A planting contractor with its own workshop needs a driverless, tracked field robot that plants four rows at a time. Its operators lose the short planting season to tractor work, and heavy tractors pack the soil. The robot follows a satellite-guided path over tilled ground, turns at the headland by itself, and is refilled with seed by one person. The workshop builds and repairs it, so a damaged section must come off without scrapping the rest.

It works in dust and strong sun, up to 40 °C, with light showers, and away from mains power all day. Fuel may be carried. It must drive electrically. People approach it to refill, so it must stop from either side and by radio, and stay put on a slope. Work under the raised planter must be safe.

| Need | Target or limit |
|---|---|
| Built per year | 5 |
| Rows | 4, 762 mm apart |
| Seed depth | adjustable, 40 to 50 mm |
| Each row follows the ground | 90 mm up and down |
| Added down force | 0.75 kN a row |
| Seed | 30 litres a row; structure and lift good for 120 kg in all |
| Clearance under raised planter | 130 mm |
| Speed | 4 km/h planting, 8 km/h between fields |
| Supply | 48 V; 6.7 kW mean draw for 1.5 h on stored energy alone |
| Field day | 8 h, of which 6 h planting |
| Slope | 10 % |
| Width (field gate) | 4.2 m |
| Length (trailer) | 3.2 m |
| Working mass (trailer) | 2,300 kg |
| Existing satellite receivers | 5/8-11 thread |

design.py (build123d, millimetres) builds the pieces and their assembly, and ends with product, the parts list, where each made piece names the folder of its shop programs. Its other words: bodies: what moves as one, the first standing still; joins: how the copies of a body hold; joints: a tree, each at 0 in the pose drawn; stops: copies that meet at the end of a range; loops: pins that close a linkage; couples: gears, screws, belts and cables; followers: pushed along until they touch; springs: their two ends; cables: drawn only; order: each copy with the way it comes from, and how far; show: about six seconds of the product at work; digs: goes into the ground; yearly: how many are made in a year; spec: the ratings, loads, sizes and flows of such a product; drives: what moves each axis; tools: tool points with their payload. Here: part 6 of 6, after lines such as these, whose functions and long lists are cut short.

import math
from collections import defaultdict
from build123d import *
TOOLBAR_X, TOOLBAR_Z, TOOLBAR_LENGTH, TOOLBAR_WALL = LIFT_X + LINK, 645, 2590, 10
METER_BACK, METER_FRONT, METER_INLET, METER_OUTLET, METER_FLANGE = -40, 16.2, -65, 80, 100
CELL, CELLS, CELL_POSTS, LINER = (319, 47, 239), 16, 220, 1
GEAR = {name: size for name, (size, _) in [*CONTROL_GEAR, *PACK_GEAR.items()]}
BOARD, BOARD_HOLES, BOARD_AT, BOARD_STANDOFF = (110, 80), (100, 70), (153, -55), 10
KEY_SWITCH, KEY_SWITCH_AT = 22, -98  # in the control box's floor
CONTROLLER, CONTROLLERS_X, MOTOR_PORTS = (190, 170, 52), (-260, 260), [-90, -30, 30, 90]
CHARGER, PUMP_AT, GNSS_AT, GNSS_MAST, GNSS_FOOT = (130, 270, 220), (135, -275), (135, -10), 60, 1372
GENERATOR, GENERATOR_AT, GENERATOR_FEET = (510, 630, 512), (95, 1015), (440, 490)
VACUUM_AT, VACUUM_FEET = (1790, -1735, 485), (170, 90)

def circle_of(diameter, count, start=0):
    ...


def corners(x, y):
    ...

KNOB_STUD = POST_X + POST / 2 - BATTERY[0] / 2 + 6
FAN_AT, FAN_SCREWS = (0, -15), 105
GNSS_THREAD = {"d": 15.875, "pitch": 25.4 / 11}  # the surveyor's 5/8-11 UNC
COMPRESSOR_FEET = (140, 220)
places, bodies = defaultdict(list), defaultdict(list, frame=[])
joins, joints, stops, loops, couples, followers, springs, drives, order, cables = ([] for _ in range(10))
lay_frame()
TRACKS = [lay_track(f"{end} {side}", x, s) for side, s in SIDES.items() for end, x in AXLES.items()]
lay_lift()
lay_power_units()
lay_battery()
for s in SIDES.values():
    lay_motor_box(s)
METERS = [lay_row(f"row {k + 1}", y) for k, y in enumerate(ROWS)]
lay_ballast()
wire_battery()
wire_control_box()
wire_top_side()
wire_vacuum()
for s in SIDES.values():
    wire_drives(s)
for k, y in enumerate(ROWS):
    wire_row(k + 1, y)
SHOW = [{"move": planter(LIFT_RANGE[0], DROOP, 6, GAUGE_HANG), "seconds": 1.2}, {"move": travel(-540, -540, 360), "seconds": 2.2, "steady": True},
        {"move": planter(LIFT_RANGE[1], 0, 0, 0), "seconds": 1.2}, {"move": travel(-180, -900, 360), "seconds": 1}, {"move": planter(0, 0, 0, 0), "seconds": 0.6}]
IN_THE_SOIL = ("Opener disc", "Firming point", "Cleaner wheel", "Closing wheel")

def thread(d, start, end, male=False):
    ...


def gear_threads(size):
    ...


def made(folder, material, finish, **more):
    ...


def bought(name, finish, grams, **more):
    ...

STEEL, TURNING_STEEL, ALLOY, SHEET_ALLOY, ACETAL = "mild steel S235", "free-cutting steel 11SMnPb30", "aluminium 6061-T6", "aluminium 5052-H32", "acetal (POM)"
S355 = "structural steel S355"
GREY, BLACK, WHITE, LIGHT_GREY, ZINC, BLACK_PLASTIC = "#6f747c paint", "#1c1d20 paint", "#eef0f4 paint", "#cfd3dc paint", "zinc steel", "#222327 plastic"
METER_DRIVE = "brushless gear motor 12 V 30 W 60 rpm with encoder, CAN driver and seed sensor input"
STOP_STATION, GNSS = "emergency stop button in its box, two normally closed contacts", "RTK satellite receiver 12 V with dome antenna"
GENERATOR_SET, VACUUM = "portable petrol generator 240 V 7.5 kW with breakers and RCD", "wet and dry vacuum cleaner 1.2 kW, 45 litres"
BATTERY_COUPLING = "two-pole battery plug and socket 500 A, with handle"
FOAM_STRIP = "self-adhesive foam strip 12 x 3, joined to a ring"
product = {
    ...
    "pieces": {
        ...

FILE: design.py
        "Meter cover": made("meter_cover", "PA12", BLACK_PLASTIC),
        "Vacuum seal": made("vacuum_seal", "felt", "#b9b4a8 felt"),
        "Seed disc": made("seed_disc", "PA12", "#d8d8d2 plastic"),
        "Seed gate": made("seed_gate", "stainless steel 304", "stainless steel"),
        "Gate felt": made("gate_felt", "felt", "#b9b4a8 felt"),
        "Drain plug": bought("rubber pull plug for a 30 mm bore", "black rubber", 20, material="rubber EPDM"),
        "Insert M5": {"bought": "INSERT M5x8"},
        "Thumb screw M4x16": bought("knurled thumb screw DIN 653 M4x16", "stainless steel", 7, threads=[thread(4, (0, 0, 0), (0, 0, -16), True)]),
        "Thumb screw M5x10": bought("knurled thumb screw DIN 464 M5x10", "stainless steel", 15, threads=[thread(5, (0, 0, 0), (0, 0, -10), True)]),
        "Meter motor": bought(METER_DRIVE, BLACK, 480, threads=[thread(4, (*p, METER_BACK), (*p, METER_BACK - 9)) for p in circle_of(32, 2)]),
        "Meter shaft": bought(METER_DRIVE, "steel", 30, threads=[thread(4, (0, 0, 6), (0, 0, -6))]),
        "Hopper end": made("hopper_end", SHEET_ALLOY, "#9aa3ad paint"),
        "Hopper side": made("hopper_side", SHEET_ALLOY, "#9aa3ad paint"),
        "Hopper floor": made("hopper_floor", SHEET_ALLOY, "#9aa3ad paint"),
        "Hopper lid": made("hopper_lid", SHEET_ALLOY, WHITE),
        "Lid trim": bought("edge trim with a sponge bulb, joined to a ring", "black rubber", 130, material="foam"),
        "Tapping screw 4.8x25": {"bought": "TAPPING 4.8x25"},
        "Battery rail": made("battery_rail", STEEL, GREY),
        "Battery tray": made("battery_tray", STEEL, GREY),
        "Battery post": made("battery_post", STEEL, GREY),
        "Battery side bar": made("battery_side_bar", STEEL, GREY),
        "Mast socket": made("mast_socket", STEEL, GREY),
        "Monitor post": made("monitor_post", STEEL, GREY),
        "Battery end bar": made("battery_end_bar", ALLOY, "aluminium"),
        "Bar lever": bought("clamp lever M8x45", "#d81f2a plastic", 60, threads=[thread(8, (0, 0, 0), (0, 0, -45), True)]),
        "Mast lever": bought("clamp lever M8x20", BLACK_PLASTIC, 50, threads=[thread(8, (0, 0, 0), (0, 0, -20), True)]),
        "Clamp knob": bought("star knob M8", BLACK_PLASTIC, 30, threads=[thread(8, (0, 0, 0), (0, 0, -KNOB_STUD), True)]),
        "Battery shell": made("battery_shell", STEEL, "#a9a9ad paint"),
        "Battery side": made("battery_side", STEEL, "#a9a9ad paint"),
        "Battery lug": made("battery_lug", STEEL, "#a9a9ad paint"),
        "Battery lid": made("battery_lid", STEEL, "#85858c paint"),
        "Cell bulkhead": made("cell_bulkhead", STEEL, "#a9a9ad paint"),
        "Cell separator": made("cell_separator", "PP", "#e9e9e4 plastic"),
        "Side liner": made("side_liner", "PP", "#e9e9e4 plastic"),
        "Floor liner": made("floor_liner", "PP", "#e9e9e4 plastic"),
        "Cell pad": made("cell_pad", "foam", "#2b2c2f foam"),
        "Cell rail": made("cell_rail", ACETAL, BLACK_PLASTIC),
        "Battery gasket": bought(FOAM_STRIP, "black rubber", 15, material="foam"),
        "Control gasket": bought(FOAM_STRIP, "black rubber", 15, material="foam"),
        "Motor gasket": bought(FOAM_STRIP, "black rubber", 14, material="foam"),
        "Key switch": bought("key switch 60 V 20 A, M22", "chrome", 70, threads=[{**thread(10, (0, 0, 0), (0, 0, -14), True), "d": KEY_SWITCH}]),
        "Key switch nut": bought("panel nut M22x1.5", "chrome", 10, threads=[{**thread(10, (0, 0, 0), (0, 0, 6)), "d": KEY_SWITCH}]),
        "Cell": bought("LiFePO4 prismatic cell 3.2 V 200 Ah", "#2f62b0 plastic", 7000, threads=[thread(8, (k * CELL_POSTS / 2, 0, CELL[2] + 10), (k * CELL_POSTS / 2, 0, CELL[2] - 6)) for k in (-1, 1)]),
        "Busbar": made("busbar", "copper", "tin"),
        "Cell lug": bought("cable lug DIN 46235 120 mm2 M8", "tin", 60, material="copper"),
        "Gland": bought("cable gland M32x1.5", "chrome", 90, threads=[{**thread(10, (0, 0, 0), (0, 0, -14), True), "d": 32}]),
        "Gland nut": bought("gland lock nut M32x1.5", "chrome", 20, threads=[{**thread(10, (0, 0, 0), (0, 0, 6)), "d": 32}]),
        "Signal gland": {"bought": "GLAND M16", "finish": BLACK_PLASTIC},
        "Signal gland nut": bought("gland lock nut M16x1.5", "chrome", 6, threads=[{**thread(10, (0, 0, 0), (0, 0, 4)), "d": 16}]),
        "Breather": bought("membrane vent M16x1.5, IP67, which opens if a cell gasses", BLACK_PLASTIC, 8, threads=[{**thread(10, (0, 0, 0), (0, 0, -9), True), "d": 16}]),
        "Lead plug": bought("sealed eight-pole cable plug and socket 20 A", "#f4561e plastic", 60),
        "Contactor": bought("main contactor 500 A, coil 12 V, with precharge resistor", BLACK_PLASTIC, 450, threads=gear_threads(GEAR["Contactor"])),
        "Main fuse": bought("fuse 500 A 80 V in its holder", BLACK_PLASTIC, 260, threads=gear_threads(GEAR["Main fuse"])),
        "Battery manager": bought("battery management unit 16S: cell protection, thermistors, CAN, contactor output, fused 15 A auxiliary output", "aluminium", 500, threads=gear_threads(GEAR["Battery manager"])),
        "Control box": made("control_box", SHEET_ALLOY, LIGHT_GREY),
        "Control door": made("control_door", SHEET_ALLOY, LIGHT_GREY),
        "Grommet": bought("rubber grommet for a 40 mm hole", "black rubber", 8, material="rubber EPDM"),
        "Supply block": bought("busbar block 600 A with a 125 A charger fuse", BLACK_PLASTIC, 900, threads=gear_threads(GEAR["Supply block"])),
        "Drive contactor": bought("contactor 500 A 80 V, coil 12 V, with mirror contact and switched precharge", BLACK_PLASTIC, 480, threads=gear_threads(GEAR["Drive contactor"])),
        "Safety relay": bought("two-channel safety relay 12 V, PL e, with cross-fault and contactor monitoring", "#f2d21b plastic", 300, threads=gear_threads(GEAR["Safety relay"])),
        "Fuse block": bought("busbar and fuse block 600 A: 4 x 150 A, 1 x 60 A, 1 x 20 A", BLACK_PLASTIC, 1700, threads=gear_threads(GEAR["Fuse block"])),
        "Converter": bought("DC-DC converter 48 V to 12 V 50 A, with fused outputs", "aluminium", 1300, threads=gear_threads(GEAR["Converter"])),
        "Computer": bought("navigation computer 12 V 30 W with inertial sensor and CAN", BLACK, 1400, threads=gear_threads(GEAR["Computer"])),
        "Radio": bought("RTK correction radio 12 V with two-channel remote stop contacts", "aluminium", 250, threads=gear_threads(GEAR["Radio"])),
        "Relay board": made("relay_board", "FR4", "green"),
        "Standoff": {"bought": f"STANDOFF M3x{BOARD_STANDOFF}"},
        "Plug": bought(BATTERY_COUPLING, "#f4561e plastic", 380),
        "Battery plug": bought(BATTERY_COUPLING, "#f0431e plastic", 420),
        "Motor box": made("motor_box", SHEET_ALLOY, WHITE),
        "Motor door": made("motor_door", SHEET_ALLOY, WHITE),
        "Vent hood": made("vent_hood", "stainless steel 304", "stainless steel"),
        "Fan": bought("fan 120 mm 12 V 6 W", BLACK_PLASTIC, 250, threads=[thread(4, (*p, 0), (*p, 38)) for p in corners(FAN_SCREWS, FAN_SCREWS)]),
        "Fan filter": made("fan_filter", "foam", "#2b2c2f foam"),
        "Vent filter": made("vent_filter", "foam", "#2b2c2f foam"),
        "Motor controller": bought("brushless motor controller 48 V, 120 A battery current limit, 300 A peak phase current, CAN, brake output", "aluminium", 2500, threads=gear_threads(CONTROLLER)),
        "Box foot": made("box_foot", STEEL, GREY),
        "Stop box": bought(STOP_STATION, "#f2d21b plastic", 180),
        "Stop button": bought(STOP_STATION, "#e5261f plastic", 45),
        "Whip mast": made("whip_mast", ALLOY, "aluminium"),
        "Whip bracket": made("whip_bracket", SHEET_ALLOY, "aluminium"),
        "Whip": bought("UHF whip antenna with spring base", "#3c3f4c paint", 190, threads=[thread(10, (0, 0, 0), (0, 0, -20), True)]),
        "Stub antenna": bought("Wi-Fi stub antenna", "brass", 15, threads=[thread(6, (0, 0, 0), (0, 0, -22), True)]),
        "Monitor": bought("planter monitor 12 V 20 W with hood and pillar", WHITE, 1800, threads=[thread(8, (0, 0, 0), (0, 0, 20))]),
        "Deck": made("deck", S355, GREY),
        "Charger": bought("battery charger 240 V to 58 V 100 A, enabled over CAN", LIGHT_GREY, 9000, threads=[thread(8, (0, k * 110, 22), (-16, k * 110, 22)) for k in (-1, 1)] + [thread(6, (-CHARGER[0] / 2, 0, CHARGER[2]), (-CHARGER[0] / 2, 0, CHARGER[2] - 12))]),
        "Camera": bought("stereo camera 12 V", BLACK, 300, threads=[thread(6, (0, 0, 0), (0, 0, -10), True)]),
        "Pump unit": bought("hydraulic power unit 48 V 2 kW, 175 bar, with start relay, solenoid, relief and load-holding valves", BLACK, 15000, threads=[thread(8, (0, k * 41, 0), (0, k * 41, 18)) for k in (-1, 1)]),
        "GNSS mast": made("gnss_mast", STEEL, GREY),
        "GNSS stud": made("gnss_stud", STEEL, GREY, threads=[{"male": True, **GNSS_THREAD, "from": (0, 0, 32), "to": (0, 0, 17)}]),
        "GNSS receiver": bought(GNSS, "#f2c411 plastic", 1100, threads=[{"male": False, **GNSS_THREAD, "from": (0, 0, 0), "to": (0, 0, 24)}]),
        "GNSS dome": bought(GNSS, "#f4f4f2 plastic", 400),
        "Compressor plate": made("compressor_plate", STEEL, GREY),
        "Compressor": bought("air compressor 12 V 20 A, 8 bar, with tank, filter, pressure switch and regulator 0 to 3.5 bar", BLACK, 8000, threads=[thread(8, (*p, 0), (*p, 18)) for p in corners(*COMPRESSOR_FEET)]),
        "Generator rail": made("generator_rail", STEEL, GREY),
        "Generator cage": bought(GENERATOR_SET, BLACK, 11000, threads=[thread(8, (*p, 0), (*p, 20)) for p in corners(*GENERATOR_FEET)]),
        "Generator engine": bought(GENERATOR_SET, "#26272b paint", 58000),
        "Generator muffler": bought(GENERATOR_SET, "#a9a6a8 paint", 4000),
        "Generator tank": bought(GENERATOR_SET, "#283252 paint", 12000),
        "Generator panel": bought(GENERATOR_SET, "#e4e0dc paint", 2500),
        "Generator sockets": bought(GENERATOR_SET, BLACK_PLASTIC, 300),
        "Weight": made("weight", "cast iron", "#2f7d32 paint"),
        "Weight lug": made("weight_lug", STEEL, GREY),
        "Weight saddle": made("weight_saddle", STEEL, GREY),
        "Saddle eye": made("saddle_eye", STEEL, GREY),
        "Outrigger": made("outrigger", STEEL, GREY),
        "Weight hanger": made("weight_hanger", STEEL, GREY),
        "Vacuum shelf": made("vacuum_shelf", S355, GREY),
        "Vacuum drum": bought(VACUUM, "#3a3735 plastic", 3000, threads=[thread(8, (*p, 0), (*p, 18)) for p in corners(*VACUUM_FEET)]),
        "Vacuum lid": bought(VACUUM, "#e8353c plastic", 2500),
        "Vacuum head": bought(VACUUM, "#34363b plastic", 3000),
        "Front shade": made("front_shade", SHEET_ALLOY, "aluminium"),
        "Top shade": made("top_shade", SHEET_ALLOY, "aluminium"),
        "Generator shade": made("generator_shade", SHEET_ALLOY, "aluminium"),
        "Shade batten": made("shade_batten", "pine", "pine"),
        "Tapping screw 4.2x13": {"bought": "TAPPING 4.2x13"},
        "Cap screw M3x8": {"bought": "ISO4762 M3x8"},
        "Cap screw M4x10": {"bought": "ISO4762 M4x10"},
        "Cap screw M4x12": {"bought": "ISO4762 M4x12"},
        "Cap screw M5x12": {"bought": "ISO4762 M5x12"},
        "Cap screw M5x16": {"bought": "ISO4762 M5x16"},
        "Cap screw M5x20": {"bought": "ISO4762 M5x20"},
        "Cap screw M6x50": {"bought": "ISO4762 M6x50"},
        "Cap screw M10x45": {"bought": "ISO4762 M10x45"},
        "Cap screw M10x50": {"bought": "ISO4762 M10x50"},
        "Hex bolt M6x10": {"bought": "ISO4017 M6x10"},
        "Hex bolt M6x16": {"bought": "ISO4017 M6x16"},
        "Hex bolt M8x16": {"bought": "ISO4017 M8x16"},
        "Hex bolt M8x20": {"bought": "ISO4017 M8x20"},
        "Hex bolt M8x40": {"bought": "ISO4017 M8x40"},
        "Hex bolt M10x16": {"bought": "ISO4017 M10x16"},
        "Hex bolt M10x25": {"bought": "ISO4017 M10x25"},
        "Hex bolt M12x25": {"bought": "ISO4017 M12x25"},
        "Hex bolt M12x60": {"bought": "ISO4017 M12x60"},
        "Hex bolt M12x70": {"bought": "ISO4017 M12x70"},
        "Hex bolt M16x40": {"bought": "ISO4017 M16x40"},
        "Hex bolt M16x50": {"bought": "ISO4017 M16x50"},
        "Hex bolt M16x60": {"bought": "ISO4017 M16x60"},
        "Hex bolt M16x65": {"bought": "ISO4017 M16x65"},
        "Hex bolt M16x80": {"bought": "ISO4017 M16x80"},
        "Lock nut M6": {"bought": "ISO7040 M6"},
        "Lock nut M8": {"bought": "ISO7040 M8"},
        "Lock nut M12": {"bought": "ISO7040 M12"},
        "Lock nut M16": {"bought": "ISO7040 M16"},
        "Thin nut M12": {"bought": "ISO4035 M12"},
        "Thin nut M16": {"bought": "ISO4035 M16"},
    },
    "bodies": bodies,
    "joins": joins,
    "joints": joints,
    "stops": stops,
    "loops": loops,
    "couples": couples,
    "followers": followers,
    "springs": springs,
    "drives": drives,
    "order": order,
    "show": SHOW,
    "digs": [f"{piece}-{k + 1}" for piece in IN_THE_SOIL for k in range(len(places[piece]))],
    "tools": [{"on": "Toolbar-1", "at": (TOOLBAR_X, 0, TOOLBAR_Z), "payload_kg": 120}],  # seed, which lies in the four boxes behind the toolbar
    # 48 V supply: 16 cells, 200 Ah, through the 500 A fuse, the battery's contactor, which its manager holds, and the 500 A plug to the supply
    #   block. The charger feeds 100 A in there, through a 125 A fuse, while the manager enables it over CAN.
    # 48 V drive bus: from the supply block through two drive contactors in series to the fuse block, so a stop cuts battery and charger off alike.
    #   From there 150 A to each of four motor controllers, 60 A to the pump and 20 A to the second converter. The controllers draw 120 A each at
    #   most, 462 A in all at 18.8 kW, and give up 20 A each while pump and compressor run; their 300 A for peak torque flow only in the phases.
    # Each track motor: its controller, by an orange three-core cable; Hall encoder, thermistor and brake by the black cable beside it.
    #   While the lift's tilt sensor shows the planter down, the controllers cap each drive at 375 N m.
    # 12 V for control: the battery manager's fused 15 A output, by the black cable and the key switch to the first converter, and on to the
    #   computer, the radio, the safety relay and the relay board.
    # 12 V for work: the second converter, 50 A, to the compressor and the seed meters. Each fan runs from its controller's 12 V output.
    # Stop: both buttons and the radio have two contacts each, in the safety relay's two channels. It holds each drive contactor by an output of
    #   its own, and doesn't restart while a mirror contact shows one welded. When they drop, tracks, pump and meters lose their supply and the
    #   brakes close. Its third output feeds the lift valve's coils, 1.5 A each, which the relay board switches; either starts the pump. The
    #   board's relay is the computer's watchdog, and permits the safety relay.
    # Computer: CAN to the controllers, battery manager, charger, monitor, the lift's tilt sensor and the meters, each of which reads its row's seed
    #   sensor; leads of their own to receiver, camera, radio and vacuum sensor.
    # 240 V: the generator, 30 A, to the charger and the vacuum, each by a three-core cord; its cage is bonded to the frame.
    "cables": cables,
    "spec": {"grams": 2010000, "volts": 48, "watts": 6700, "run_hours": 1.5},
}
